An integrator of machine-tending cells needs an overhead gantry robot: a six-axis arm that travels along a raised track as its seventh axis. It will serve a row of machines at one customer's site while trucks and people pass below. A bought floor robot stands behind the track, its centre 2.1 m from the track's centreline. The integrator erects the gantry on an uneven hall floor, fits its own gripper and connects a separate control cabinet. It works two shifts indoors at 5 to 40 °C, among dust, dry chips and oil mist, under ISO 10218.

The maker is a medium-sized machine builder. It machines, welds, cuts, bends and paints in house, and buys mouldings, forgings, castings, extrusions, gears, prints, heat treatment and standard drives.

| Need | Target or limit |
|---|---|
| Volume | 30 a year |
| Payload | 30 kg, centred up to 150 mm ahead of the flange and 100 mm aside |
| Travel | at least 4.8 m, at 0.8 m/s or more |
| Work point | flange facing down, 1.4 m above the floor, 1.3 m out from the centreline |
| Repeatability | ±0.5 mm |
| Clear height, arm folded up | 2.6 m |
| Clear width between supports at the floor | 2.5 m |
| Footprint from the centreline | 1.0 m on the work side, 0.5 m on the floor robot's side |
| Floor unevenness | 15 mm in all |
| Heaviest lift on site | 2.5 t |
| Supply | 380 V three-phase, 12 kW |
| Gripper | flange ISO 9409-1-80-6-M8; 24 V, four signals, air by 6 mm hose |
| Works cost | €65,000, without cabinet and floor robot |

The designer's answer:

**What the arm does to the track**

I estimate 410 kg for the carriage, 277 kg for the arm (shoulder 116, link 63, forearm 72, wrist 26) and 30 kg of payload, about 720 kg moving. With the arm stretched out level, the moment about the track's centreline is (410×0.35 + 116×0.6 + 63×1.17 + 72×1.6 + 26×2.35 + 30×2.75)×9.81 = 5.4 kN m. I double that for the arm's starts and stops. Twist therefore matters as much as sag.

**Beside the beam, not below or above it**

With the beam's underside at 3.1 m, an arm hung below it would leave 3,100 − 250 (carriage) − 320 (to the J2 axis) − 172 (casting radius) = 2.36 m of passage, so the columns must grow. An arm on top fails even with the beam lowered to the 2.6 m limit: J2 then sits at 2.6 + 0.175 + 0.745 = 3.52 m, and straight down the flange reaches only 3.52 − 1.68 − 0.17 = 1.67 m. On the flank, J2 sits 3.09 m above the floor and 745 mm out, and the passage stays free when the arm folds up.

The work point puts the wrist centre 1.521 m below J2 and 0.555 m outward, 1,619 mm away. A link of 850 and a forearm of 820, offset by 145, reach 850 + √(820² + 145²) = 1,683 mm.

**Three columns under a closed tube**

A square tube of 350 × 16 in S355 has a second moment of about 3.9×10⁸ mm⁴. On two columns, 7.4 m apart, 7.1 kN at mid-span bends it 0.73 mm; with a third column the span is 3.7 m and the sag 0.09 mm. The tube twists by 5.4×10⁶/2 × 1,850/(80,000 × 6×10⁸) = 0.0001 rad, or 0.27 mm at the flange at rest, and twice that as the arm starts or stops. An open I-section has a small fraction of that torsional stiffness.

The columns are 350 × 12 tube. Under the drive's peak of 8 kN, three columns clamped at the floor would sway 0.46 mm. Bases 1 m high, taken as rigid, cut that to 0.15 mm. Each base is a floor plate with gussets and four sloping S235 plates. It is set 230 mm toward the arm, where the moment acts, so the feet end 880 mm out on the work side and only 420 mm on the other.

Standard tube and cut plate, welded, serve the cost aim: at 30 a year no frame casting would repay its patterns. The two beam modules are butt-welded over the middle column. The tube weighs 1.22 t and the guide strips 0.66 t, about 2.0 t with their seats. The beam is therefore bolted to the columns with M20 screws, as a whole welded frame could not be lifted on site. M24 levelling studs give about 10 mm down and 12 mm up.

**A wall that carries two opposed rails**

Rails screwed to the beam's flank would carry the weight sideways. Instead, two rows of strips stand out 107 mm from the flank and carry size 45 rails on their top and bottom edges. The weight presses on the upper rail, and the tilting moment becomes a couple over 378 mm: about 3.6 kN m about the rail line, or 5.6 kN sideways at rest on each block at the arm's end, with about 4 kN of weight besides on the upper one, against a rating of 77.6 kN.

Welding distorts the strips, so the seats of rails and rack are milled after it, in one set-up. Opposed rails would bind a rigid carriage, so the lower blocks sit on shims ground to the measured gap. Hooks on the carriage's end plates reach behind both rails.

**Driving 5.4 m without whip**

A 40 mm ball screw almost 6 m long has a critical speed of about 300 rpm, even clamped at both ends; with a 40 mm lead, 1 m/s needs 1,500. A rack has no such limit. Module 3 helical teeth with a 10 mm step and a 20-tooth pinion give 200 mm a turn, so 1 m/s takes 300 rpm at the pinion and 3,000 at the motor through a 10 to 1 gearbox; the motor runs to 4,500. Rated thrust is 2.7 kN. The peak of 8 kN loads the gearbox with 255 of its 300 N m.

The teeth are hardened but not ground, which saves money. Rack backlash of up to 0.2 mm and 5 arcmin in the gearbox (0.05 mm) leave the rest of the ±0.5 mm to the arm. The teeth face down behind aprons, away from chips, and a felt pinion greases them.

The 22 N m brake holds 6.9 kN at the rack and has to stop 720 kg and the motor's rotor, about 4.6 kg of 84 mm diameter, which counts for some 400 kg through the gearing. From 1 m/s that takes 1,120/(2 × 6,900) = 81 mm. The limit cams begin 150 mm before the end of travel, which leaves about 0.07 s for controls and brake to react, still to be tested. The buffers meet the stops 20 mm past that end.

**Torque at each joint**

With the arm level, J2 holds (63×0.43 + 72×0.85 + 26×1.6 + 30×2.0)×9.81 = 1.86 kN m against 2.66 rated. Laid sideways, the same arm hangs 150 mm further from J1: 2.14 kN m plus the shoulder's share, against 2.52. J3 holds about 0.53 of 1.23 kN m. These three use cycloidal reducers, whose own bearings carry the next link.

At the wrist the load's lever is √(320² + 100²) = 335 mm, so J4 and J5 hold 99 N m plus the hand's few, against 118. J6 holds 29 of 39. Their motors sit behind the elbow, where they balance the forearm, and drive three concentric shafts. Motors in the wrist would add over 5 kg each at full reach. The price is coupling: J5's motor must turn with J4, and J6's with both.

**Castings for the arm, plate for the carriage**

Milled from solid, the link arm would start as a 1,136 × 336 × 126 mm billet of 130 kg, most of it chips. Shoulder, link arm, forearm and wrist housing are sand-cast in A356, with 1.5° of draft and 3 mm of machining stock. At each of J2 and J3, the pilots of reducer and motor are cut from one zero. The wrist's hub, collars and bearing housings are turned from aluminium, the tool flange from stainless steel, and the shoulder's hood and the wrist's belt covers are printed in PA12, which needs no mould. The carriage is welded from S235 and milled afterwards.

**Cables that end where they can be changed**

The chain is fed near mid-stroke; feeding it at one end would add about 2.5 m of chain. It bends at 262 mm, ten times the thickest cable. The arm's chain cables and its harness meet at a connector in the tow box, so either is changed alone. The harness passes through J1's hollow reducer after a slack loop that takes up its twist. A box behind the elbow gives the gripper its socket and air coupling.

**Building and servicing it**

The foot pads are anchored and the columns set on them and levelled; then the beam, rails and racks go on. The carriage runs on from the end before the stops are fitted. The arm's base flange is screwed to J1 on the bench and to the carriage from the front; the other joints follow outward. Reamed holes across each joint take a gauge for mastering. Windows in the belt case show the motor belts.

**Check against the brief**

- Volume: the processes suit 30 a year; the machine hours aren't worked out yet.
- Payload: met at rest at every joint; J1, J4 and J5 use nearly nine tenths of their ratings. Full-speed cycles are to be tested.
- Travel and speed: met, 5.36 m; 5.06 m of it at up to 1 m/s, as the cam zones allow creep speed only.
- Work point: met; at 1.4 m height the flange reaches 1.46 m out.
- Repeatability: to be tested; the track's play is 0.25 mm, and that of the arm's six joints must first be added up.
- Clear height: met, 2.9 m under the shoulder.
- Clear width: met, 2.8 m between foot pads.
- Footprint: met, 880 and 420 mm.
- Floor unevenness: met, about 22 mm of adjustment.
- Heaviest lift: met, about 2.0 t.
- Supply: 380 V met, rectified to about 540 V for the amplifiers. 12 kW isn't shown: the motors' ratings add up to 17.8 kW, so the controller must cap their joint draw, and the cycle has to be planned within that cap.
- Gripper: met, with six M8 threads on an 80 mm circle, and 24 V, four signals and a 6 mm hose in the harness; the socket and air coupling sit behind the elbow, so the lines along the forearm are left to the integrator.
- Dust, mist and temperature: to be tested. Two shifts: not shown; the life of reducers, belts and rack depends on the site's cycle and has to be calculated. ISO 10218: missed, as the passages still need interlocked gates; the rest is to be assessed. The arm's zones are safety-rated, and each limit switch has two self-testing outputs.
- Cost: not costed; the parts list must be priced against the €65,000 before release. Stock tube, unground teeth and printed covers serve it.

Weak spots that stay open: the thin margins of J1, J4 and J5, for which the torques of the fastest cycle have to be worked out before release; stop pins at J1 and J3 that bend in a crash, where it must be settled how far the arm then runs on; and a harness that passes the track gearbox by an estimated 15 mm at J1's stops, still to be tested. Only the controller's zones keep the arm off beam and columns. With people and trucks below, ordinary zones won't do, since a single fault could let the arm through them. They are therefore safety-rated and also stop the arm from reaching into an open passage: the cabinet's safety module reads all seven axes from safety-rated encoders in the motors, and takes the torque off when the arm leaves its zones. They stand back by the distance that the arm needs to brake, which is still to be measured.

One need is missed: interlocked gates must keep each passage clear while the arm works or holds a part above it. Their places have to be worked out from the site's floor plan and the arm's stopping time, and so has a safe signal that the gripper is empty. The model doesn't have these gates.

design.py (build123d, millimetres) builds the pieces and their assembly, and ends with product, the parts list, where each made piece names the folder of its shop programs. Part 1 of 6:

FILE: design.py
"""Overhead seventh-axis gantry: a box beam on three columns, a rack-driven carriage and a side-mounted six-axis arm of 30 kg payload."""

import functools
import itertools
import math
from bisect import bisect
from collections import defaultdict, namedtuple

from build123d import *


# ---------------------------------------------------------------- sizes

SHEET, PLATE, RIB_T, WASHER_T = 3, 10, 12, 1
LEAD_IN = 0.5
PILOT_PLAY, REDUCER_PLAY = 0.04, 0.1  # off the diameter of every spigot, and of the large ones of J1 to J3
SEAT_PRESS, CUP_PRESS = 0.01, 0.02  # ball bearings of C3 clearance in M7 seats, drawn needle cups in N6
SHRINK_FIT = 0.03  # the J1 input gear is ground to its motor's measured shaft and fitted at 180 C
CORD, GROOVE_W, GROOVE_DEPTH = 2, 2.7, 1.5  # O-rings, squeezed by a quarter
Key = namedtuple("Key", "width height length shaft hub")  # shaft, hub: the depths of the P9 keyways
KEYS = {"Spindle key": Key(4, 4, 16, 2.5, 1.8), "Tube key": Key(5, 3, 16, 1.9, 1.2)}  # DIN 6885-1 and 6885-3
Circlip = namedtuple("Circlip", "thick groove slot width lug gap")
CIRCLIPS = {12: Circlip(1, 11.5, 1.1, 1.8, 3.3, 3.3), 20: Circlip(1.2, 19, 1.3, 2.6, 4, 4), 42: Circlip(1.75, 44.5, 1.85, 4.1, 5.9, 7)}  # DIN 471 and 472
GAUGE_D, GAUGE_DEPTH = 6, 8  # a mastering gauge lines up two reamed holes across each joint of the arm, in the pose drawn
DOWEL_POSITION = {"J1 adapter": 0.05, "Shoulder": 0.05, "Forearm": 0.06, "Belt case": 0.03, "Motor plate": 0.03}
# At J2 and J3 the pilots of reducer and motor are cut from one zero, and run within 0.03 of each other; the controller is given the link's length as measured
PILOT_POSITION = {"Arm seat": 0.08, "J1 adapter": 0.06, "Shoulder": 0.08, "Link arm": 0.12, "Forearm": 0.08, "Wrist housing": 0.06, "Tool flange": 0.03}
PIN_END_PLAY = 0.3  # at each end of a locating pin that is shut in between two blind holes
DRAFT, STOCK, PRINT_L = 1.5, 3, 40  # castings: draft, machining stock, length of a core print
PITCH = {3: 0.5, 4: 0.7, 5: 0.8, 6: 1, 8: 1.25, 10: 1.5, 12: 1.75, 14: 1.5, 16: 2, 18: 1, 20: 2.5, 23: 1, 24: 3, 25: 1.5, 32: 1.5, 50: 1.5}
CLEARANCE = {3: 3.4, 4: 4.5, 5: 5.5, 6: 6.6, 8: 9, 10: 11, 12: 13.5, 16: 17.5, 20: 22, 24: 28}

# Feet and bases
PAD_L, PAD_W, PAD_T = 130, 80, 20
STUD_L, NUT_H, NUT_AF = 110, 21.5, 36
ANCHOR_X, ANCHOR_L = 46, 40  # the bonded anchor studs are drawn down to the floor
FLOOR_GAP, FLOOR_L, FLOOR_W, FLOOR_T = 52, 1230, 890, 25
FOOT_X, FOOT_Y = 585, 410
BASE_L, BASE_W, BASE_H, BASE_SHIFT = 1100, 820, 1000, -230  # inside the plates
GUSSET_H, WELD_BEVEL = 600, 3

# Columns and beam
TUBE, TUBE_R, BAY, COLUMN_L = 350, 20, 3700, 3000
COLUMN_WALL, BEAM_WALL = 12, 16
HALF = TUBE / 2
HEAD_W, HEAD_T, END_HEAD_L = 360, 25, 370
MID_HEAD_L, MID_BOLT_X, MID_BOLT_Y = 560, (-115, -40, 40, 115), 235
SEAT_W, SEAT_L, SEAT_T, END_BOLT_X, END_BOLT_Y = 290, 220, 25, (-115, -40, 40, 115), 75
MODULE_L = 3685  # on the centre line; two modules, butt-welded and ground flush over the middle column
CAP_L, CAP_T, CAP_SCREW_Y = 486, 6, 180
BULKHEAD_Y, MANHOLE = 3470, 120
FLOOR_TOP = FLOOR_GAP + FLOOR_T
BEAM_Z = FLOOR_TOP + COLUMN_L + HEAD_T + HALF
INLET_L, INLET_W, INLET_H, HATCH_W, HATCH_STEP = 290, 70, 40, 170, 150
DUCT_HOLES = (1200, 1750, 2300, 2850)  # for the duct that brings the cabinet's cables up the middle column
EARTH_Y, EARTH_RISE, EARTH_LUG_L, EARTH_LUG_T, EARTH_LUG_D, EARTH_WASHER_T = -40, 50, 20.75, 2, 6.8, 0.8

# Guide wall; x and z from the beam's centre line
WALL_L, STRIP_W, STRIP_T, STRIP_Z = 7020, 107, 50, 170
STRIP_L, STRIP_LIP = WALL_L / 3, 5  # the lips are the shoulders of rail and rack
CLAMP_L, CLAMP_W, CLAMP_T, CLAMP_LOW, CLAMP_HEEL, CLAMP_RELIEF, CLAMP_SCREW_Z = 2100, 30, 5, 148, 5, 0.5, 161
WALL_X = -HALF - STRIP_W
RAIL_L, RAIL_W, RAIL_H, RAIL_WAIST, RAIL_PITCH = 2310, 45, 38, 33, 105  # size 45 ball rail, ISO 12090
RAIL_X = WALL_X + RAIL_W / 2
BLOCK_L, BLOCK_W, BLOCK_H, BLOCK_GAP, BLOCK_HOLES, BLOCK_Y, SHIM_T = 140, 120, 60, 9.5, (80, 100), 400, 2.5
MODULE, PINION_TEETH, RACK_STEP, BACKLASH = 3, 20, 10, 0.2  # the most backlash allowed
HELIX = math.degrees(math.acos(math.pi * MODULE / RACK_STEP))
RACK_L, RACK_W, RACK_COUNT, RACK_START, RACK_PITCH, RACK_HOLE_Z = 1000, 30, 6, -3250, 125, 13
RACK_SEAT_L, RACK_SEAT_W, RACK_SEAT_T = 2000, 67, 16
RACK_X, RACK_BACK = -HALF - RACK_SEAT_W - RACK_W / 2, STRIP_Z - STRIP_T
PINION_R = PINION_TEETH * RACK_STEP / (2 * math.pi)
PINION_Z = RACK_BACK - RACK_W + MODULE - PINION_R
PINION_BORE, PINION_KEY, PINION_KEY_TOP = 32, 10, 19.3  # DIN 6885
APRON_L, APRON_GAP, APRON_SCREWS, APRON_SCREW_Z = 2176, 2, (-1068, 70, 1068), 132
SLOT_LOW, SLOT_HIGH = 38, 84  # the pinion shaft's way between the aprons
STOP_L, STOP_BASE, STOP_BASE_T, STOP_OUT, STOP_TIP, STOP_BOLT_Y = 230, 360, 15, 160, 70, 53
STOP_Y = (WALL_L - STOP_L) / 2
STOP_WEB_L, STOP_WEB_H = (STOP_L - 3 * RIB_T) / 2, 120
CAM_L, CAM_W, CAM_H, CAM_FOOT, CAM_SCREW_Y, SENSOR_GAP = 220, 34, 46, 30, 80, 3
CREEP_ZONE = 150

# Tray and cable chain
TRAY_L, TRAY_W, TRAY_H, TRAY_X, TRAY_SCREWS = 1660, 290, 130, 30, (-650, 0, 650)
CHAIN_PITCH, CHAIN_W, CHAIN_H, CHAIN_ROOM_W, CHAIN_RELIEF = 91, 254, 50, 228, 12
CHAIN_PIN, CHAIN_KNUCKLE, CHAIN_PLAY, CHAIN_SKID, BRACKET_L = 16, 19, 0.2, 3.6, 85
LOWER_LINKS, LOOP_HINGES, CAMBER, TOW_PIN_Y = 30, 9, 4, -68
Cable = namedtuple("Cable", "lane d hole turn")  # its place across the chain, its hole in the beam's roof, and how far from an end pin it turns
CABLES = {"control": Cable(-88, 9, 30, 60), "forearm": Cable(-38, 25, 50, 74), "J1": Cable(12, 14, 30, 60), "J2": Cable(50, 14, 30, 60), "track": Cable(88, 14, 30, 60)}
GROMMET_WALL, CABLE_SLOT, OUTLET, KNUCKLE_WAY = 2, (222, 56), 58, 33

# Carriage; y from its middle
PARK_Y = -2680
STROKE = -2 * PARK_Y
CARRIAGE_L, CARRIAGE_H, FACE_X, FRONT_T = 1080, 640, -425, 20
TOP_BACK_X, LOW_BACK_X, HOOK_Z, HOOK_GAP = -150, -188, 180, 4
INNER_L = CARRIAGE_L - 2 * PLATE
SHELF_W, SHELF_T, SHELF_Z, BLOCK_SEAT_L, BLOCK_SEAT_R = 210, 30, 226, 124, 31.5
BLOCK_SEATS = {"Upper shelf": STRIP_Z + BLOCK_H - SHELF_Z, "Lower shelf": STRIP_Z + BLOCK_H + SHIM_T - SHELF_Z}  # their depths
SHELF_X = FACE_X + FRONT_T + SHELF_W / 2
RIB_L, RIB_H, RIB_Y, RIB_HOLES, TOW_RIB_X = 200, CARRIAGE_H / 2 - SHEET - SHELF_Z - SHELF_T, 300, 40, (-265, -205)
RIB_X = FACE_X + FRONT_T + RIB_L / 2
ARM_SEAT_X, ARM_SEAT_W, ARM_SEAT_H, ARM_SEAT_T, ARM_SEAT_RECESS, ARM_SEAT_HOLE = -350, 450, 370, 25, 4, 148
BASE_BOLT_PITCH, SEAT_BAR_W, SEAT_BAR_T, GUARD_T = 100, 50, 29, 1
FRONT_WINDOW, FRONT_HOLE, FRONT_COVER, FRONT_COVER_SCREWS = (454, 380), 376, (250, 270), ((240, 190), (160, 260))
DROP_X, DROPS = -311, {"Harness": (-31, 36), "Motor": (11, 40), "Sensor": (45, 20)}  # y and diameter of the cable holes
DROP_SLOT, WEB_HOLE_AT, WEB_HOLE = (116, 40), (-365, 195), 22
ARM_PLUG_Y, ARM_PLUG_L, ARM_PLUG_W, ARM_PLUG_H = -10, 73, 56, 65
DISTRIBUTOR_AT, DISTRIBUTOR_L, DISTRIBUTOR_W, DISTRIBUTOR_H, GREASE_LINE = (-375, -190), 70, 40, 30, 4
BUFFER_D, BUFFER_H, BUFFER_X, BUFFER_RIB_W, BUFFER_RIB_L, BUFFER_RIB_T = 80, 40, -355, 70, 160, 25
DRIVE_Y, DRIVE_T, GEARBOX_L, GEARBOX_W, GEARBOX_LOW, GEARBOX_HIGH = -380, 30, 240, 155, 70, 130
GEARBOX_BOLT_Y, GEARBOX_BOLT_Z, NECK_D, NECK_L, NECK_HOLE, LANTERN_D, LANTERN_H = 100, (-50, 110), 80, 150, 100, 125, 50
ADJUSTER_L, ADJUSTER_W, ADJUSTER_GAP = 80, 25, 5
POST_W, POST_T, POST_X, POST_END, SENSOR_Y, OILER_Y, SENSOR_L = 40, 20, -310, 22, 497, -240, 105
TOW_X, TOW_TIP_X, TOW_W, TOW_GLAND = -350, 160, 120, (38, 441)
STRUT_LANES = {"track": 12, "J2": 44, "J1": 76}  # how high each motor cable lies over the sloping strut
BOARD_L, BOARD_W, BOARD_T, BOARD_EDGE, BOARD_Z, SPACER_H = 100, 80, 1.6, 5, 600, 8
CONTROL_PLUG_X, SWITCH_PLUG_AT = 38, (-42, 15)

# Arm. In each link x points outward along it, y up and z across, along the beam.
J1_Y, J1_Z = 70, -36
J2_OUT, J2_DROP, LINK_L, ELBOW_RISE, FOREARM_L, FLANGE_L = 320, 150, 850, 145, 820, 170
LINK_LEAN, MOTOR_TURN = 15, 150

Motor = namedtuple("Motor", "frame body cap cap_d pilot circle shaft shaft_l key rotor socket")
TRACK_MOTOR = Motor(155, 250, 70, 145, 130, 165, 32, 58, 10, 84, 200)  # flanges to IEC 60072
MAIN_MOTOR = Motor(155, 165, 55, 140, 130, 165, 32, 58, 10, 96, 75)
J1_MOTOR = Motor(130, 190, 60, 100, 110, 145, 24, 34, 0, 76, 150)
WRIST_MOTOR = Motor(96, 165, 35, 88, 80, 100, 19, 55, 6, 50, 140)
PLUG_H, PLUG_L, GLAND_H, END_SHIELD, BRAKE_L, MAIN_BEARING, PAD_R, COUPLING_SCREW_Z = 18, 55, 26, 20, 28, 18, 22, 30

Cycloid = namedtuple("Cycloid", "flange_d body_d output_d length flange_at flange_t case_circle output_circle bore")
J1_GEAR = Cycloid(370, 310, 230, 95, 55, 30, 342, 180, 72)
J2_GEAR = Cycloid(295, 245, 190, 110, 28, 30, 270, 140, 40)
J3_GEAR = Cycloid(221, 182, 140, 85, 30, 22, 202, 104, 40)
Wave = namedtuple("Wave", "flange_d body_d output_d length flange_t case_circle output_circle cam_d")
HAT_32 = Wave(142, 118, 100, 42, 24, 132, 86, 70)
WAVE_32 = Wave(138, 106, 80, 40, 6, 124, 50, 70)
WAVE_25 = Wave(107, 82, 63, 36, 6, 95, 36, 54)
WAVE_LID = 6

ADAPTER_GAP, ADAPTER_T, GEAR_ROOM, FOOT_LOW, FOOT_HIGH, ADAPTER_CORNER = 6, 46, 32, -275, 270, 36
StopPin = namedtuple("StopPin", "d length sunk sleeve_d sleeve_l")  # a soft pin in a polyurethane sleeve; it holds the drive's peak torque, and bends in a crash
STOP_PINS = {"J1": StopPin(25, 120, 70, 40, 40), "J3": StopPin(40, 140, 60, 80, 70)}
J1_STOP_R, J1_STOP_L, J1_STOP_W, J1_STOP_H, SLEEVE_STRETCH = 300, 45, 50, 45, 0.5
PORT_CIRCLE, J1_PORT_Z = 184, 21  # grease inlets and outlets
J1_MOTOR_AT, J1_PINION_D, CENTRE_GEAR_W, SLEEVE_D, SEAL_D, SEAL_W = (125, -42), 38, 18, 80, 100, 10
SHOULDER_NEAR, SHOULDER_FAR, SHOULDER_R, SHOULDER_LOW, SHOULDER_HIGH, SHOULDER_SLOPE = -140, 56, 172, -262, 260, 38
SHOULDER_WALL, SHOULDER_BOSS, SHOULDER_EDGE, MOTOR_WALL, PILOT_L = 14, 4, 12, 18, 34
SHOULDER_ROOM, FOOT_BOLT_Y, FOOT_BOLT_Z = (-205, 197), (-233, 233), (-114, -72, -30, 30)
SHOULDER_FOOT, SHOULDER_MID = ADAPTER_GAP + ADAPTER_T, (SHOULDER_NEAR + SHOULDER_FAR) / 2
HOOD_AT, HOOD_SINK, HOOD_L, HOOD_W, HOOD_H, HOOD_WALL = 252, 5, 256, 176, 112, 4
HOOD_STEP_L, HOOD_STEP_W, HOOD_STEP_H, HOOD_STEP_AT = 130, 110, 150, (70, 85)
WINDOW_L, WINDOW_W, HOOD_SCREWS = 216, 140, (234, 100)
Limiter = namedtuple("Limiter", "bore d flange grip")  # a flanged steel sleeve that takes a screw's preload off the nylon
LIMITERS, LIMITER_PLAY = {"Hood": Limiter(6.4, 8, 14, 6), "Belt cover": Limiter(5.4, 7, 9.5, 7)}, 0.4
J2_GLAND_AT, HARNESS_GLAND_AT = (118, -143), (125, 6)
HARNESS_BOW_R = 160  # the harness bows from that gland toward J2, and so passes the track's gearbox at the end of J1
J1_LANES = {"forearm": (HARNESS_GLAND_AT[1], -21), "J1": (20, 14), "J2": (-22, 10)}  # y and z of the cables in the bore of J1
J1_SLACK = {"forearm": ((-101, 230), (-164, 96), (-164, -169), (8, -169)), "J1": ((-66.5, 200), (140, 150), (140, 54)), "J2": ((-51.5, 222), (160, 165), (160, -22))}  # their loops behind the arm seat
J2_STOP_X, J2_STOP_L, J2_STOP_W, J2_STOP_H, J2_BUFFER_D, J2_BUFFER_H, J2_BUFFER_STUD = 210, 90, 60, 50, 50, 50, 28
J2_RANGE, OVERRUN, STOP_LUG_L, STOP_LUG_W, STOP_LUG_TOP, STOP_LUG_ROOT = (-208, 22), 2, 55, 44, 104, 26
J2_GAUGE_AT, J3_GAUGE_R, J3_GAUGE_TURN = (175, 48), 118, 200
SHOULDER_RIBS, SHOULDER_RIB_T = ((-62, 165, 22), (-8, 230, 4)), 12  # y, where each ends, and its height
TOOLING_R, TOOLING_Y = 17, (-130, 200)  # the casting lies on these pads and the high rib while its pilots are cut

LINK_FACE, LINK_SEAT, LINK_FLOOR, LINK_PARTING, LINK_RIM, LINK_WALL, LINK_CAP_T = 108, 114, 136, 150, 234, 11, 5
LINK_ROWS = [(x, -half, half, 112, top, 3.5, LINK_PARTING) for x, half, top in
             ((-168, 168, 224), (70, 160, 226), (230, 136, 230), (450, 114, 228), (650, 106, 222), (780, 113, 220), (968, 118, 220))]
LINK_ENDS = dict(start=(168, "z"), end=(118, "z"))
LINK_HUBS = ((0, J2_GEAR, 116, 88), (LINK_L, J3_GEAR, 88, 66))  # x, reducer, radius of the boss and of the hand hole
LINK_ROOT_R, LINK_ROOT_RUN = 96, 112  # the thick floor round the J2 pilot, and the taper that leads it into the walls
LINK_PRINT_R, LINK_EARTH_R, LINK_HARNESS_Z, CLAMP_RING_W = 30, 43, 176, {"J2": 32, "J3": 26}
BUSH_D, BUSH_BORE, BUSH_L, BUSH_HEAD, BUSH_AF = 50, 40, 13, 7, 60

FOREARM_REAR, FOREARM_NOSE, FOREARM_WALL, REAR_WALL, NOSE_WALL, NOSE_BORE = -120, 380, 10, 20, 28, 96
FOREARM_ROWS = [(-135, -190, 70, -105, 104, 8, 0), (-105, -196, 70, -103, 101, 8, 0), (-40, -240, 68, -84, 74, 8, 0), (40, -258, 68, -81, 70, 8, 0), (140, -232, 71, -81, 72, 7, 0),
                (235, -158, 73, -79, 74, 5, 0), (320, -88, 75, -77, 76, 2.8, 0), (362, -77, 77, -77, 77, 2, 0), (395, -77, 77, -77, 77, 2, 0)]
ELBOW_R, ELBOW_RIM, ELBOW_NEAR, GLAND_PAD_Z, ELBOW_SPOT, ELBOW_RECESS, ELBOW_ROOM = 124, 105, -85, 78, 220, 226, 218
LUG_X, LUG_H, LUG_W, LUG_T = 205, 98, 90, 18
CREST, CREST_W = [(-108, 56), (50, 56), (-70, 88), (-108, 88)], 100
FOREARM_GLAND_AT, HARNESS_Y, HARNESS_Z, HARNESS_HOLE, REAR_WINDOW = (235, -55), 44, -36, 27, 52
J3_STOP_R, J3_STOP_TURN, J3_STOP_BOSS = 190, 20, 31
CASE_L, CASE_H, CASE_W, CASE_Y, CASE_R, CASE_WALL, MOTOR_PLATE_T = 98, 260, 210, -60, 30, 12, 12
CASE_REAR = FOREARM_REAR - CASE_L
WRIST_MOTORS = {"J4": (-135, 0), "J5": (-30, 52), "J6": (-30, -52)}
BELT_X = {"J4": -160, "J5": -182, "J6": -204}
BELT_PITCH, BELT_W, BELT_T, BELT_LINE, SMALL_PULLEY, LARGE_PULLEY, PULLEY_W, MOTOR_PULLEY_L = 5, 15, 1.8, 0.57, 24, 32, 20, 72  # HTD 5M
LID_L, LID_W = 84, 130
LEAD_X, LEAD_LOOP = {"J3": 20, "J4": 34, "J5": 47, "J6": 47}, 40  # where the motor leads leave the junction box, and their slack
CASE_CREASE, CASE_STEP = (-180, -75), 3  # y of the near wall's crease at the back and at the front
CASE_WINDOW, SIDE_WINDOW_Y = (70, 96), -35
MOTOR_SHIFT = 1  # each wrist motor slides so far either way to tension its belt
Hub = namedtuple("Hub", "d to key_z screw_z screw_l")
PULLEY_HUBS = {"J4": Hub(46, 28, 16, 19, 5), "J5": Hub(30, 24, 12, 0, 10), "J6": Hub(0, 0, 0, 4, 10)}
SHAFTS = {"J4": (35, 25, -156, 404), "J5": (20, 14, -192, 562), "J6": (12, 0, -227, 704)}  # diameter, bore, from, to
NEEDLES = {"HK2012": (20, 26, 12), "HK1210": (12, 16, 10)}
SEALS = {"Spindle seal": (12, 22, 7), "Hub seal": (20, 35, 7), "Tube seal": (12, 16, 3)}

WRIST_D, WRIST_REAR, WRIST_FLANGE_T, WRIST_H, WRIST_NECK, NECK_R, WRIST_BOLTS = 155, -365, 25, 104, 84, 10, (122, 56)
CHEEK_Z, FORK_Z, FORK_X, FAR_CHEEK_R, NEAR_CHEEK_R = 76, 58, -110, 82, 65
GEAR_ROOM_X, GEAR_ROOM_H, GEAR_ROOM_W, WRIST_BORE = (-284, -128), 76, 116, 64
HUB_PILOT_D, HUB_PILOT_L, HUB_NOSE_D, HUB_BORE, J6_BEARING_X, SEAL_CAP_W = 70, 12, 58, 25, -125, 7
J5_APEX, J6_APEX, WRIST_BELT_Z, COVER_H = -238, -162, 96, 36
# A smooth roller presses each wrist belt's back in by 22; its eccentric takes up 4.5 of length at J5 and 6.7 at J6
TENSIONER_X, TENSIONER_RISE, ROLLER_D, ECCENTRIC, ECCENTRIC_D, ECCENTRIC_H = {"J5": -138, "J6": -87}, 17, 37, 6, 25, 31
BEVEL_MODULE, BEVEL_TEETH, BEVEL_FACE, BEVEL_HUB, BEVEL_BACK, HOLLOW_BACK, SPINDLE_D = 2, 24, 10, 34, 42, 56, 12
GEAR_SHIM = 0.5  # DIN 988, picked behind each mitre gear for the backlash
CARTRIDGE_D, CARTRIDGE_FLANGE, CARTRIDGE_T, CARTRIDGE_CIRCLE, SPINDLE_START, SPINDLE_WAY = 62, 82, 6, 73, 20, 20
SWING_R, SWING_NEAR, SWING_FRONT, SWING_ROOM, SWING_FLOOR, SPIGOT_D, RECESS = 54, -56, 60, 75, 32, 54, 3
HAND_D, HAND_SEAT = 112, 114
TOOL_D, TOOL_CIRCLE, TOOL_BORE, TOOL_BORE_L, TOOL_PIN = 100, 80, 50, 13, 8  # ISO 9409-1-80-6-M8
BEARINGS = {"6001": (12, 28, 8), "6901": (12, 24, 6), "6004": (20, 42, 12), "6907": (35, 55, 10), "6812": (60, 78, 10)}
SEATS = {size: (d, outside - SEAT_PRESS, width) for size, (d, outside, width) in BEARINGS.items()}
J5_OUTPUT_Z = CHEEK_Z + WAVE_32.flange_t - WAVE_32.length

# The floor robot beside the gantry: a separate bought machine of which only the outside is drawn
MATE_AT, MATE_FEET, MATE_SHOULDER, MATE_LINK, MATE_LEAN, MATE_ARM, MATE_HAND = (2100, -870), 370, (750, 590), 1340, 6, 1610, 230

# ---------------------------------------------------------------- frames, copies and hole series

X, Y, Z = Vector(1, 0, 0), Vector(0, 1, 0), Vector(0, 0, 1)
SIDES = (-1, 1)
BELOW = (Align.CENTER, Align.CENTER, Align.MAX)
ABOVE = (Align.CENTER, Align.CENTER, Align.MIN)
Bore = namedtuple("Bore", "along d depth tap thread reamed blind", defaults=(0, 0, False, False))
COPIES = defaultdict(list)  # piece: [(body, place)]
HOLES = defaultdict(lambda: defaultdict(list))  # piece: {Bore: [mouths]}
FASTENERS = {}  # piece: its standard size
KEYWAYS = defaultdict(dict)  # shaft: {the middle of a keyway's floor: (Key, the way it opens)}
KEY_OF = {}  # copy of a wheel: copy of its key
GROOVES = defaultdict(list)  # piece: [(diameter of the seat, diameter of the floor, from, to)]


def sin(angle):
    return math.sin(math.radians(angle))


def cos(angle):
    return math.cos(math.radians(angle))


def tan(angle):
    return math.tan(math.radians(angle))


def at(origin, x_dir, z_dir):
    return Plane(origin, x_dir, z_dir).location


def axial(x, y=0, z=0, way=1):
    """The place of a round piece whose axis lies along a link."""
    return at((x, y, z), Y, X * way)


def point(place, p=(0, 0, 0)):
    return (place * Pos(Vector(p))).position


def heading(place, way=Z):
    return point(place, way) - point(place)


def plain(vector):
    return tuple(round(v, 8) + 0.0 for v in vector)


def both(size):
    return (-size, size)


def grid(*values):
    return list(itertools.product(*(v if isinstance(v, (tuple, list)) else [v] for v in values)))


def row(count, pitch):
    return [(k - (count - 1) / 2) * pitch for k in range(count)]


def circle(count, diameter, z, start=None):
    first = 180 / count if start is None else start
    return [(diameter / 2 * cos(first + 360 * k / count), diameter / 2 * sin(first + 360 * k / count), z) for k in range(count)]


def lay(piece, body, *places):
    COPIES[piece] += [(body, place) for place in places]


def where(piece, number=1):
    return COPIES[piece][number - 1][1]


def holes(piece, mouths, along, d, depth, **kind):
    for mouth in mouths:
        known = HOLES[piece][Bore(plain(along), d, round(depth, 2), **kind)]
        if all(math.dist(tuple(mouth), other) > 0.01 for other in known):
            known.append(plain(mouth))


def tapped(piece, mouths, along, m, thread, through=False):
    deeper = [p for bore, known in HOLES[piece].items() if bore.tap == m and bore.thread > thread for p in known]
    mouths = [p for p in mouths if all(math.dist(tuple(p), q) > 0.01 for q in deeper)]
    holes(piece, mouths, along, {8: 6.8, 12: 10.2}.get(m, m - PITCH[m]), thread + (0 if through else math.ceil(3 * PITCH[m])), tap=m, thread=thread)


def carried_over(top, mouths, along, grip, bases):
    """Each hole of a series through all copies of top, as it meets the nearest copy of the pieces beneath."""
    beneath = [(base, place) for base in ([bases] if isinstance(bases, str) else bases) for _, place in COPIES[base]]
    for (body, place), mouth in itertools.product(COPIES[top], mouths):
        meets = point(place, Vector(mouth) + along * grip)
        base, seat = min(beneath, key=lambda copy: (copy[1].position - meets).length)
        yield body, place * Plane(mouth, z_dir=-along).location, base, point(seat.inverse(), meets), heading(seat.inverse() * place, along)


def bolt(name, size, top, mouths, along, grip, bases, through=0, sink=0, gap=0, washer=0, hole=0):
    """Screws with their clearance holes (counterbored sink deep) in top and their tapped holes beneath."""
    m, length = (int(v) for v in size.split("M")[1].split("x"))
    FASTENERS[name] = size
    holes(top, mouths, along, hole or CLEARANCE[m], grip)
    if sink:
        holes(top, mouths, along, {4: 8, 5: 10, 6: 11, 8: 15, 10: 18, 12: 20, 16: 26}[m], sink)
    for body, place, base, mouth, way in carried_over(top, mouths, along, grip + gap, bases):
        lay(name, body, place * Pos(0, 0, washer - sink))
        tapped(base, [mouth], way, m, through or math.ceil(length + sink - washer - grip - gap + 1.5 * PITCH[m]), bool(through))


def under(above, piece, height):
    for body, place in COPIES[above]:
        lay(piece, body, place * Pos(0, 0, -height))


def dowel(name, d, length, top, mouths, along, base, depth=None, diamond=None):
    """Pins across a joint face, pressed into the base; mouths lie on that face and along points into the base. The second of a pair may be a diamond pin."""
    FASTENERS[name] = f"ISO2338 {d}x{length}"
    proud, spare = depth or length / 2, PIN_END_PLAY if diamond else 2
    holes(top, mouths, -along, d + 0.02, proud + (0 if depth else spare), reamed=True)
    for body, place, _, mouth, way in carried_over(top, mouths, along, 0, base):
        lay(name, body, place * Pos(0, 0, proud - length))
        holes(base, [mouth], way, d, length - proud + spare, reamed=True)
    if diamond:
        body, place = COPIES[name].pop()
        lay(diamond, body, at(point(place), heading(place).cross(point(where(name)) - point(place)), heading(place)))


def set_screw(name, wheel, z, shaft_d, hub_d, length):
    """It stands beside the key, and only keeps the wheel from sliding."""
    FASTENERS[name] = f"ISO4026 M5x{length}"
    tapped(wheel, [(hub_d / 2, 0, z)], -X, 5, (hub_d - shaft_d) / 2 + 1, True)
    for body, place in COPIES[wheel]:
        lay(name, body, place * at((shaft_d / 2 + length, 0, z), Z, X))


def key_for(shaft_d):
    return "Spindle key" if shaft_d == SPINDLE_D else "Tube key"


def keyed(wheel, z, shaft_d):
    """A parallel key under every copy of a wheel of the wrist, and its keyway in the shaft."""
    name = key_for(shaft_d)
    for number, (body, place) in enumerate(COPIES[wheel], 1):
        floor = place * at((0, shaft_d / 2 - KEYS[name].shaft, z), Z, Y)
        lay(name, body, floor)
        KEY_OF[f"{wheel}-{number}"] = f"{name}-{len(COPIES[name])}"
        shaft, local = next((shaft, seat.inverse() * floor) for shaft in COPIES if shaft.endswith(("shaft", "Spindle", "wave generator")) for on, seat in COPIES[shaft] if on == body)
        KEYWAYS[shaft][plain(local.position)] = (KEYS[name], heading(local))


def circlip(d, piece, face, way):
    """A circlip that lies against a face at that z of the piece, on that side of it, and its groove."""
    clip, (body, place) = CIRCLIPS[d], COPIES[piece][0]
    lay(f"Circlip {d}", body, place * Pos(0, 0, min(face, face + way * clip.thick)))
    GROOVES[piece].append((d, clip.groove, *sorted((face, face + way * clip.slot))))


def spigot_ring(name, piece, d, z):
    """An O-ring in a groove round a spigot."""
    GROOVES[piece].append((d, d - 2 * GROOVE_DEPTH, z - GROOVE_W / 2, z + GROOVE_W / 2))
    under(piece, name, -z)


BASES = [Pos(0, y, FLOOR_TOP) for y in row(3, BAY)]
BEAM = Pos(0, 0, BEAM_Z)
CARRIAGE = BEAM * Pos(0, PARK_Y, 0)
SHOULDER = CARRIAGE * at((FACE_X, J1_Y, J1_Z), -X, Y)
LINK = SHOULDER * Pos(J2_OUT, -J2_DROP) * Rot(0, 0, 90 - LINK_LEAN)
FOREARM = LINK * Pos(LINK_L, 0) * Rot(0, 0, -90) * Pos(0, ELBOW_RISE)
WRIST = FOREARM * Pos(FOREARM_L, 0)

# Feet, bases and columns
FEET = grid(both(FOOT_X), both(FOOT_Y), 0)
FOOT_PLACES = [Pos(BASE_SHIFT + x, bay + y, 0) for bay in row(3, BAY) for x, y, _ in FEET]
SPREAD = {"long": BASE_L / 2 - BASE_SHIFT - HALF, "short": BASE_L / 2 + BASE_SHIFT - HALF, "side": BASE_W / 2 - HALF}
SLANT = {kind: math.hypot(spread, BASE_H) for kind, spread in SPREAD.items()}


def leaning(kind, out):
    """The inner face of a pyramid plate, from the middle of its lower edge."""
    return at(out * (HALF + SPREAD[kind]), Z.cross(out), out * BASE_H + Z * SPREAD[kind])


lay("Foot pad", "frame", *FOOT_PLACES)
for piece, z in (("Anchor stud", ANCHOR_L), ("Anchor nut", PAD_T)):
    lay(piece, "frame", *(foot * Pos(x, 0, z) for foot in FOOT_PLACES for x in both(ANCHOR_X)))
lay("Levelling stud", "frame", *(foot * Pos(0, 0, STUD_L + 1) for foot in FOOT_PLACES))
lay("Levelling nut", "frame", *(foot * Pos(0, 0, FLOOR_GAP - NUT_H) for foot in FOOT_PLACES))
lay("Foot lock nut", "frame", *(foot * Pos(0, 0, FLOOR_TOP) for foot in FOOT_PLACES))
holes("Foot pad", grid(both(ANCHOR_X), 0, PAD_T), -Z, CLEARANCE[16], PAD_T)
tapped("Foot pad", [(0, 0, PAD_T)], -Z, 24, PAD_T, True)
holes("Floor plate", FEET, Z, CLEARANCE[24], FLOOR_T)
for base, kind in zip(BASES, ("End", "Middle", "End")):
    lay("Floor plate", "frame", base * Pos(BASE_SHIFT, 0, -FLOOR_T))
    lay(f"{kind} column", "frame", base)
    lay(f"{kind} head plate", "frame", base * Pos(0, 0, COLUMN_L))
    lay("Long pyramid plate", "frame", base * leaning("long", -X))
    lay("Short pyramid plate", "frame", base * leaning("short", X))
    lay("Side pyramid plate", "frame", base * leaning("side", -Y), base * leaning("side", Y) * Pos(0, 0, PLATE) * Rot(0, 180, 0))
    for name, out in (("Long", -X), ("Short", X), ("Side", -Y), ("Side", Y)):
        lay(f"{name} gusset", "frame", base * at(out * HALF, out, out.cross(Z)) * Pos(0, 0, -RIB_T / 2))
tapped("Middle column", grid(HALF, both(HALF / 2), DUCT_HOLES), -X, 6, COLUMN_WALL, True)

# Beam
MODULES = ("Near beam module", "Far beam module")
for side, module in zip(SIDES, MODULES):
    turned = BEAM * Rot(0, 0, 90 - 90 * side)
    lay(module, "frame", turned * Pos(0, MODULE_L / 2, 0))
    lay("End cap", "frame", turned * at((0, MODULE_L, 0), X, Y + Z))
    lay("Bulkhead", "frame", turned * at((0, BULKHEAD_Y, 0), X, Y))
    lay("End beam seat", "frame", turned * Pos(0, BAY, BEAM_WALL - HALF))
    holes(module, grid(END_BOLT_X, [BAY - MODULE_L / 2 + y for y in both(END_BOLT_Y)], -HALF) + grid(MID_BOLT_X, MID_BOLT_Y - MODULE_L / 2, -HALF), Z, CLEARANCE[20], BEAM_WALL)
lay("Middle beam seat", "frame", BEAM * Pos(0, 0, BEAM_WALL - HALF))
bolt("End head bolt", "ISO4762 M20x65", "End beam seat", grid(END_BOLT_X, both(END_BOLT_Y), SEAT_T), -Z, SEAT_T, "End head plate", HEAD_T, gap=BEAM_WALL)
bolt("Middle head bolt", "ISO4762 M20x65", "Middle head plate", grid(MID_BOLT_X, both(MID_BOLT_Y), 0), Z, HEAD_T, "Middle beam seat", SEAT_T, gap=BEAM_WALL)
bolt("End cap screw", "ISO7380 M6x16", "End cap", grid(both(HALF - BEAM_WALL / 2), both(CAP_SCREW_Y), CAP_T), -Z, CAP_T, MODULES)


# Guide wall. The seats of rails and racks are milled in line through the welded beam, in one set-up; the stress relief before it has no step of its own
STRIPS = ("Right guide strip", "Middle guide strip", "Left guide strip")
FLIPS = (Rot(0, 0, 0), Rot(180, 0, 0))
for flip in FLIPS:
    for y, strip in zip(row(3, STRIP_L), STRIPS):
        lay(strip, "frame", BEAM * flip * Pos(WALL_X + STRIP_W / 2, y, STRIP_Z - STRIP_T / 2))
    lay("Rail", "frame", *(BEAM * flip * at((RAIL_X, y, STRIP_Z), Y, Z) for y in row(3, RAIL_L)))
    lay("Rail clamp", "frame", *(BEAM * flip * Pos(WALL_X - CLAMP_T / 2, y, CLAMP_LOW + CLAMP_W / 2) for y in row(3, CLAMP_L)))
bolt("Rail screw", "ISO4762 M12x35", "Rail", grid(row(RAIL_L // RAIL_PITCH, RAIL_PITCH), 0, RAIL_H), -Z, RAIL_H, STRIPS, sink=17)
bolt("Rail clamp screw", "ISO7380 M8x16", "Rail clamp", grid(-CLAMP_T / 2, row(CLAMP_L // (2 * RAIL_PITCH), 2 * RAIL_PITCH), CLAMP_SCREW_Z - CLAMP_LOW - CLAMP_W / 2), X, CLAMP_T, STRIPS, gap=CLAMP_RELIEF)
RACK_MIDDLE = RACK_START + RACK_COUNT * RACK_L / 2
lay("Rack seat", "frame", *(BEAM * Pos(-HALF - RACK_SEAT_W / 2, RACK_MIDDLE + y, RACK_BACK - STRIP_LIP - RACK_SEAT_T / 2) for y in row(3, RACK_SEAT_L)))
lay("Rack", "frame", *(BEAM * at((RACK_X, RACK_MIDDLE + y, RACK_BACK), Y, -Z) for y in row(RACK_COUNT, RACK_L)))
bolt("Rack screw", "ISO4762 M8x45", "Rack", grid(row(RACK_L // RACK_PITCH, RACK_PITCH), -RACK_W / 2, RACK_HOLE_Z), Y, RACK_W, "Rack seat")
dowel("Rack dowel", 8, 45, "Rack", grid(both(RACK_L / 2 - RACK_PITCH), RACK_W / 2, RACK_HOLE_Z), Y, "Rack seat", RACK_W)
APRONS = {"Upper apron": (SLOT_HIGH, CLAMP_LOW - 1), "Lower apron": (1 - CLAMP_LOW, SLOT_LOW)}
for side, apron in zip((1, -1), APRONS):
    lay(apron, "frame", *(BEAM * at((WALL_X - SHEET, y, 0), Y, X) for y in row(3, APRON_L + APRON_GAP)))
    bolt("Apron screw", "ISO7380 M6x12", apron, grid(APRON_SCREWS, side * APRON_SCREW_Z, 0), Z, SHEET, STRIPS)
STOP_CHEEK = [(0, -STOP_BASE / 2 + 5), (STOP_OUT - STOP_BASE_T - SHEET, -STOP_TIP / 2), (STOP_OUT - STOP_BASE_T - SHEET, STOP_TIP / 2), (0, STOP_BASE / 2 - 5)]
for side in SIDES:
    lay("Wall end plate", "frame", BEAM * at((WALL_X + STRIP_W / 2, side * WALL_L / 2, 0), X, Y * side))
    lay("Stop base", "frame", BEAM * at((WALL_X, side * STOP_Y, 0), Y, -X))
    stop = BEAM * at((WALL_X - STOP_BASE_T, side * STOP_Y, 0), -X, Y)
    lay("Stop rib", "frame", *(stop * Pos(0, 0, z - RIB_T / 2) for z in row(3, (STOP_L - RIB_T) / 2)))
    lay("Stop web", "frame", *(stop * at((STOP_WEB_H / 2, -RIB_T / 2, z), X, Y) for z in row(2, STOP_WEB_L + RIB_T)))
    lay("Stop cover", "frame", stop)
    lay("Limit cam", "frame", BEAM * at((-HALF, side * (SENSOR_Y - PARK_Y - CREEP_ZONE + CAM_L / 2), PINION_Z), -Z, Y))
    flank = Vector(STOP_CHEEK[2][0], side * STOP_CHEEK[2][1]) - Vector(0, side * STOP_CHEEK[3][1])
    inward = flank.normalized().cross(Z) * side
    middle = Vector(0, side * STOP_CHEEK[3][1]) + flank / 2 - inward * SHEET
    if side > 0:
        for flip in FLIPS:
            bolt("Stop cover screw", "ISO7380 M6x12", "Stop cover", [point(flip, middle + Z * z) for z in both((STOP_L - RIB_T) / 2)], heading(flip, inward), SHEET, "Stop rib")
bolt("Wall end screw", "ISO7380 M6x12", "Wall end plate", grid(0, both(STRIP_Z - STRIP_T / 2), SHEET), -Z, SHEET, STRIPS)
bolt("Stop bolt", "ISO4762 M16x40", "Stop base", grid(both(STOP_BOLT_Y), both(STRIP_Z - 34), STOP_BASE_T), -Z, STOP_BASE_T, STRIPS)
bolt("Cam screw", "ISO4762 M6x12", "Limit cam", grid((CAM_W + CAM_FOOT) / 2, SHEET, both(CAM_SCREW_Y)), -Y, SHEET, MODULES, BEAM_WALL)

# Tray and chain. A link runs from its sockets along +y to its pins, and bends toward +z.
Fold = namedtuple("Fold", "line length")  # the inside of a bent sheet, turning left; the bends run along z
TRAY = Fold([(-TRAY_W / 2 + SHEET, TRAY_H), (-TRAY_W / 2 + SHEET, SHEET), (TRAY_W / 2 - SHEET, SHEET), (TRAY_W / 2 - SHEET, TRAY_H)], TRAY_L)
STOP_COVER = Fold(STOP_CHEEK, STOP_L)
LIMIT_CAM = Fold([(CAM_W / 2, CAM_H - SHEET), (SHEET - CAM_W / 2, CAM_H - SHEET), (SHEET - CAM_W / 2, SHEET), (CAM_W / 2 + CAM_FOOT, SHEET)], CAM_L)
BEND_R = 4


def chain_bends(rolled):
    """The angle at every hinge when the loop has rolled on by so many links."""
    return [0] * (LOWER_LINKS - rolled) + [180 / LOOP_HINGES] * LOOP_HINGES + [0] * rolled + [-CAMBER, 2 * CAMBER, -CAMBER]


ANCHOR_Y = PARK_Y + TOW_PIN_Y + CHAIN_PITCH * (LOWER_LINKS - 1 - 2 * cos(CAMBER))
pin = BEAM * at((TRAY_X, ANCHOR_Y, HALF + SHEET + CHAIN_H / 2), -X, Z)
lay("Fixed chain bracket", "frame", pin)
for number, bend in enumerate(chain_bends(0)[:-1], 1):
    lay("Chain link", f"link {number}", pin * Rot(bend, 0, 0))
    pin = pin * Rot(bend, 0, 0) * Pos(0, CHAIN_PITCH, 0)
lay("Moving chain bracket", "carriage", pin * Rot(-CAMBER, 0, 0))
TOW_TOP = pin.position.Z - CHAIN_H / 2 - BEAM_Z
OUTLET_Y = ANCHOR_Y + OUTLET
for number, tray in enumerate(("Tray", "Feed tray")):
    lay(tray, "frame", BEAM * at((TRAY_X, (number + 0.5) * TRAY_L - WALL_L / 2, HALF), X, -Y))
    bolt("Tray screw", "ISO7380 M6x16", tray, grid(both(80), SHEET, TRAY_SCREWS), -Y, SHEET, MODULES[0], BEAM_WALL)
FEED_Z = point(where("Feed tray").inverse(), (0, OUTLET_Y, 0)).Z
BRACKET_SCREWS = grid(both(CHAIN_W / 2 - 7), (38, BRACKET_L - 10))
bolt("Fixed bracket screw", "ISO4762 M6x65", "Fixed chain bracket", [(x, -y, CHAIN_H / 2) for x, y in BRACKET_SCREWS], -Z, CHAIN_H, MODULES[0], BEAM_WALL + 2, gap=SHEET)
holes("Feed tray", [(x, SHEET, FEED_Z + OUTLET_Y - ANCHOR_Y - y) for x, y in BRACKET_SCREWS], -Y, CLEARANCE[6], SHEET)

# The base connector stands in the beam's back wall under the chain's fixed end, with a hand hole beside it
INLET = BEAM * at((HALF, OUTLET_Y, 0), Z, X)
lay("Base connector", "frame", INLET)
lay("Hand hole cover", "frame", INLET * Pos(0, HATCH_STEP))
for name, cable in CABLES.items():
    lay("Large grommet" if name == "forearm" else "Grommet", "frame", BEAM * Pos(TRAY_X + cable.lane, OUTLET_Y, HALF))
    holes(MODULES[0], [(-TRAY_X - cable.lane, -OUTLET_Y - MODULE_L / 2, HALF)], -Z, cable.hole, BEAM_WALL)
    holes(MODULES[0], [(-HALF, -OUTLET_Y - MODULE_L / 2, cable.lane)], X, cable.hole, BEAM_WALL)
holes(MODULES[0], [(-HALF, HATCH_STEP - OUTLET_Y - MODULE_L / 2, 0)], X, MANHOLE, BEAM_WALL)
bolt("Connector screw", "ISO4762 M6x16", "Base connector", grid(both(INLET_L / 2 - 10), both(INLET_W / 2 - 12), 6), -Z, 6, MODULES[0], BEAM_WALL)
bolt("Hand hole screw", "ISO7380 M6x16", "Hand hole cover", grid(both(HATCH_W / 2 - 15), both(HATCH_W / 2 - 15), SHEET), -Z, SHEET, MODULES[0], BEAM_WALL)

# Earth: a strap across each column head, a lead from the base connector to the beam, and one from the harness to the link arm; the paint is masked under each lug
EARTH_POINTS = [spot for base, kind, module in zip(BASES, ("End", "Middle", "End"), (MODULES[0], *MODULES))
                for spot in ((f"{kind} head plate", base * at((HEAD_W / 2, EARTH_Y, COLUMN_L + HEAD_T / 2), Y, X)), (module, base * at((HALF, EARTH_Y, COLUMN_L + HEAD_T + EARTH_RISE), Y, X)))]
EARTH_POINTS.append((MODULES[0], INLET * at((0, -INLET_W / 2 - EARTH_RISE, 0), Y, Z)))
LINK_EARTH = at((0, LINK_EARTH_R, LINK_FLOOR), -Y, Z)
FASTENERS["Earth screw"] = "ISO4762 M8x16"
for piece, place in EARTH_POINTS:
    lay("Earth screw", "frame", place * Pos(0, 0, EARTH_LUG_T + EARTH_WASHER_T))
    local = min((seat.inverse() * place for _, seat in COPIES[piece]), key=lambda spot: spot.position.length)
    tapped(piece, [local.position], heading(local, -Z), 8, BEAM_WALL, "plate" not in piece)
lay("Earth screw", "link arm", LINK * LINK_EARTH * Pos(0, 0, EARTH_LUG_T + EARTH_WASHER_T))
tapped("Link arm", [LINK_EARTH.position], -Z, 8, LINK_FLOOR - LINK_SEAT, True)
under("Earth screw", "Earth lock washer", EARTH_WASHER_T)
under("Earth lock washer", "Earth lug", EARTH_LUG_T)

# Carriage
SHELVES = tuple(BLOCK_SEATS)
COVERS = {"Top cover": Fold([(TOP_BACK_X - SHEET, HOOK_Z), (TOP_BACK_X - SHEET, CARRIAGE_H / 2 - SHEET), (FACE_X + FRONT_T + 0.5, CARRIAGE_H / 2 - SHEET)], INNER_L - 1),
          "Bottom cover": Fold([(LOW_BACK_X - SHEET, HOOK_Z), (LOW_BACK_X - SHEET, CARRIAGE_H / 2 - SHEET), (FACE_X + FRONT_T + 0.5, CARRIAGE_H / 2 - SHEET)], INNER_L - 1)}
lay("Front plate", "carriage", CARRIAGE * at((FACE_X, 0, 0), Y, X))
ARM_SEAT = CARRIAGE * at((ARM_SEAT_X + ARM_SEAT_T, J1_Y, J1_Z), Z, -X)
SEAT_BAR_Y, SEAT_BACK_X = (FRONT_WINDOW[0] - SEAT_BAR_W) / 2, ARM_SEAT_X + ARM_SEAT_T + SEAT_BAR_T
lay("Arm seat", "carriage", ARM_SEAT)
lay("Cable guard", "carriage", CARRIAGE * at((SEAT_BACK_X, J1_Y, 0), Y, X))
lay("J1 stop", "carriage", CARRIAGE * at((FACE_X, J1_Y, J1_Z + J1_STOP_R + J1_STOP_L / 2), Z, -X))
lay("Block shim", "carriage", *(CARRIAGE * FLIPS[1] * at((RAIL_X, y, STRIP_Z + BLOCK_H), Y, Z) for y in both(BLOCK_Y)))
for side, flip, shelf, cover in zip(SIDES, FLIPS, SHELVES, COVERS):
    half = CARRIAGE * flip
    lay(shelf, "carriage", half * Pos(SHELF_X, 0, SHELF_Z + SHELF_T / 2))
    lay("Guide block", "carriage", *(half * at((RAIL_X, y, STRIP_Z), Y, Z) for y in both(BLOCK_Y)))
    lay("Carriage rib", "carriage", *(half * at((RIB_X, y + RIB_T / 2, SHELF_Z + SHELF_T), X, -Y) for y in both(RIB_Y)))
    lay(cover, "carriage", half * at((0, 0, 0), X, -Y))
    lay("Seat web", "carriage", CARRIAGE * at((0, J1_Y + side * (FRONT_WINDOW[0] + RIB_T) / 2 + RIB_T / 2, 0), X, -Y))
    lay("Seat bar", "carriage", CARRIAGE * at((SEAT_BACK_X, J1_Y + side * SEAT_BAR_Y, 0), Z, -X))
    lay("Carriage end plate", "carriage", CARRIAGE * at((0, side * (CARRIAGE_L - PLATE) / 2 + PLATE / 2, 0), X, -Y))
    lay("Buffer rib", "carriage", CARRIAGE * at((FACE_X + FRONT_T + BUFFER_RIB_W / 2, side * INNER_L / 2, 0), X, Y * side))
    lay("Buffer", "carriage", CARRIAGE * at((BUFFER_X, side * CARRIAGE_L / 2, 0), X, Y * side))
CLAMP_HOLES = grid(both(ARM_SEAT_H / 2 - 40), both(ARM_SEAT_H / 2 - 60), ARM_SEAT_T)  # for the mill's table
holes("Arm seat", CLAMP_HOLES, -Z, CLEARANCE[6], ARM_SEAT_T)
bolt("Base bolt", "ISO4762 M16x50", "Arm seat", grid(row(4, BASE_BOLT_PITCH), both(SEAT_BAR_Y), ARM_SEAT_T), -Z, ARM_SEAT_T, "Seat bar", SEAT_BAR_T)
dowel("Base dowel", 12, 40, "Arm seat", grid(0, both(SEAT_BAR_Y), 0), -Z, "Seat bar", ARM_SEAT_T)
bolt("Guard screw", "ISO7380 M5x8", "Cable guard", grid(both(SEAT_BAR_Y + 16), row(3, BASE_BOLT_PITCH + 10), GUARD_T), -Z, GUARD_T, "Seat bar")
holes("Seat web", [(*WEB_HOLE_AT, RIB_T)], -Z, WEB_HOLE, RIB_T)
lay("Web grommet", "carriage", *(web * Pos(*WEB_HOLE_AT, RIB_T) for _, web in COPIES["Seat web"]))
FASTENERS["Front cover screw"] = "ISO7380 M5x12"
holes("Front cover", [(*spot, SHEET) for spot in FRONT_COVER_SCREWS], -Z, CLEARANCE[5], SHEET)
for across, up in grid(SIDES, SIDES):
    lay("Front cover", "carriage", CARRIAGE * at((FACE_X - SHEET * (across == up), J1_Y, J1_Z), Y * across, X * across * up))
    spots = [(J1_Y + across * y, J1_Z + up * z) for y, z in FRONT_COVER_SCREWS]
    lay("Front cover screw", "carriage", *(CARRIAGE * at((FACE_X - SHEET, *spot), Y, -X) for spot in spots))
    tapped("Front plate", [(*spot, 0) for spot in spots], Z, 5, 11)
lay("Carriage rib", "carriage", *(CARRIAGE * at((x - RIB_T / 2, 0, SHELF_Z + SHELF_T), Y, X) for x in TOW_RIB_X))
for shelf, cover in zip(SHELVES, COVERS):
    spots = grid([RAIL_X - SHELF_X + x for x in both(BLOCK_HOLES[1] / 2)], [y + step for y in both(BLOCK_Y) for step in both(BLOCK_HOLES[0] / 2)], SHELF_T / 2)
    bolt("Block screw", "ISO4762 M12x45", shelf, spots, -Z, SHELF_T - BLOCK_SEATS[shelf], "Guide block", 22, gap=SHIM_T * (shelf == "Lower shelf"))
    bolt("Cover screw", "ISO7380 M6x12", cover, grid([RIB_X + x for x in both(RIB_HOLES)], CARRIAGE_H / 2, both(RIB_Y)), -Y, SHEET, "Carriage rib")
    for side in SIDES:
        tapped(shelf, grid(both(SHELF_W / 3), side * INNER_L / 2, 0), -Y * side, 10, 18)
END_SCREWS = grid([SHELF_X + x for x in both(SHELF_W / 3)], both(SHELF_Z + SHELF_T / 2))
FASTENERS["End plate screw"] = "ISO7380 M10x25"
lay("End plate screw", "carriage", *(CARRIAGE * at((x, side * CARRIAGE_L / 2, z), X, Y * side) for side in SIDES for x, z in END_SCREWS))
holes("Carriage end plate", [(x, z, PLATE) for x, z in END_SCREWS], -Z, CLEARANCE[10], PLATE)
holes("Carriage end plate", [(BUFFER_X, 0, PLATE)], -Z, CLEARANCE[12], PLATE)
tapped("Buffer rib", [(BUFFER_X - FACE_X - FRONT_T - BUFFER_RIB_W / 2, 0, 0)], -Z, 12, BUFFER_RIB_T, True)
for name, (y, d) in DROPS.items():
    holes("Upper shelf", [(DROP_X - SHELF_X, y, SHELF_T / 2)], -Z, d, SHELF_T)
    lay(f"{name} grommet", "carriage", CARRIAGE * Pos(DROP_X, y, SHELF_Z + SHELF_T))
POST_L = SHELF_Z - PINION_Z
lay("Post", "carriage", *(CARRIAGE * Pos(POST_X, y, SHELF_Z) for y in (*both(SENSOR_Y), OILER_Y)))
tapped("Post", [(POST_T / 2, 0, -POST_L)], -X, 18, POST_T, True)
bolt("Post screw", "ISO4762 M8x45", "Upper shelf", grid(POST_X - SHELF_X, [y + step for y in (*both(SENSOR_Y), OILER_Y) for step in both(POST_W / 4)], SHELF_T / 2), -Z, SHELF_T, "Post")
SENSOR_X = -HALF - CAM_H - SENSOR_GAP
lay("Limit switch", "carriage", *(CARRIAGE * at((SENSOR_X, y, PINION_Z), Y, -X) for y in both(SENSOR_Y)))

lay("Switch nut", "carriage", *(CARRIAGE * at((POST_X + POST_T / 2, y, PINION_Z), Y, X) for y in both(SENSOR_Y)))
OILER = CARRIAGE * at((RACK_X, OILER_Y, PINION_Z), Z, X)
lay("Felt pinion", "felt pinion", OILER)
lay("Felt pinion axle", "carriage", OILER)
DISTRIBUTOR = CARRIAGE * at((DISTRIBUTOR_AT[0], CARRIAGE_L / 2, DISTRIBUTOR_AT[1]), Z, Y)
lay("Grease distributor", "carriage", DISTRIBUTOR)
lay("Lubricator", "carriage", DISTRIBUTOR * Pos(0, 0, DISTRIBUTOR_H))
tapped("Grease distributor", [(0, 0, DISTRIBUTOR_H)], -Z, 10, 12)
holes("Carriage end plate", [(*DISTRIBUTOR_AT, PLATE)], -Z, WEB_HOLE, PLATE)
bolt("Distributor screw", "ISO4762 M5x35", "Grease distributor", grid(both(DISTRIBUTOR_L / 2 - 8), 0, DISTRIBUTOR_H), -Z, DISTRIBUTOR_H, "Carriage end plate", PLATE, sink=5)

# Track drive. In the gearbox x points up and z along the output shaft, from its mounting face.
GEARBOX = CARRIAGE * at((FACE_X - DRIVE_T, DRIVE_Y, PINION_Z), Z, X)
PINION_AT = RACK_X - FACE_X + DRIVE_T
lay("Drive plate", "carriage", GEARBOX)
lay("Gearbox", "carriage", GEARBOX)
lay("Gearbox output shaft", "pinion", GEARBOX)
lay("Pinion", "pinion", GEARBOX * Pos(0, 0, PINION_AT))
lay("Pinion washer", "pinion", GEARBOX * Pos(0, 0, PINION_AT + RACK_W / 2))
lay("Pinion screw, thread lock", "pinion", GEARBOX * Pos(0, 0, PINION_AT + RACK_W / 2 + 4))
FASTENERS["Pinion screw, thread lock"] = "ISO4762 M12x25"
tapped("Gearbox output shaft", [(0, 0, PINION_AT + RACK_W / 2 - 1)], -Z, 12, 28)
TRACK_DRIVE = GEARBOX * at((GEARBOX_HIGH + LANTERN_H, 0, -GEARBOX_W / 2), -Z, -X)
lay("Gearbox lantern", "carriage", TRACK_DRIVE)
lay("Gearbox input shaft", "track rotor", TRACK_DRIVE)
bolt("Gearbox bolt", "ISO4762 M12x80", "Gearbox", grid(GEARBOX_BOLT_Z, both(GEARBOX_BOLT_Y), -GEARBOX_W), Z, GEARBOX_W, "Front plate", FRONT_T, sink=GEARBOX_W - 31, gap=DRIVE_T)
holes("Drive plate", grid(GEARBOX_BOLT_Z, both(GEARBOX_BOLT_Y), DRIVE_T), -Z, 14.5, DRIVE_T)
lay("Mesh adjuster", "carriage", GEARBOX * Pos(GEARBOX_HIGH + ADJUSTER_GAP + ADJUSTER_W / 2, 0, DRIVE_T - ADJUSTER_W / 2))
bolt("Adjuster screw", "ISO4762 M8x30", "Mesh adjuster", grid(0, both(ADJUSTER_L / 2 - 14), -ADJUSTER_W / 2), Z, ADJUSTER_W, "Front plate", FRONT_T, sink=9)
bolt("Draw screw", "ISO4762 M8x45", "Mesh adjuster", [(ADJUSTER_W / 2, 0, 0)], -X, ADJUSTER_W, "Drive plate", gap=ADJUSTER_GAP)

# Tow box
TOW_LOW, TOW_INNER = CARRIAGE_H / 2, TOW_W - 2 * SHEET
TOW_SIDE_L = TOW_TOP - TOW_LOW - 2 * PLATE
TOW_STRUT = Vector(TOW_TIP_X - TOP_BACK_X, 0, TOW_SIDE_L - 6.7)
lay("Tow box foot", "carriage", CARRIAGE * Pos(0, 0, TOW_LOW))
lay("Tow box roof", "carriage", CARRIAGE * Pos(0, 0, TOW_TOP - PLATE))
lay("Tow box side", "carriage", CARRIAGE * at((TOW_X, 0, TOW_LOW + PLATE), Y, X))
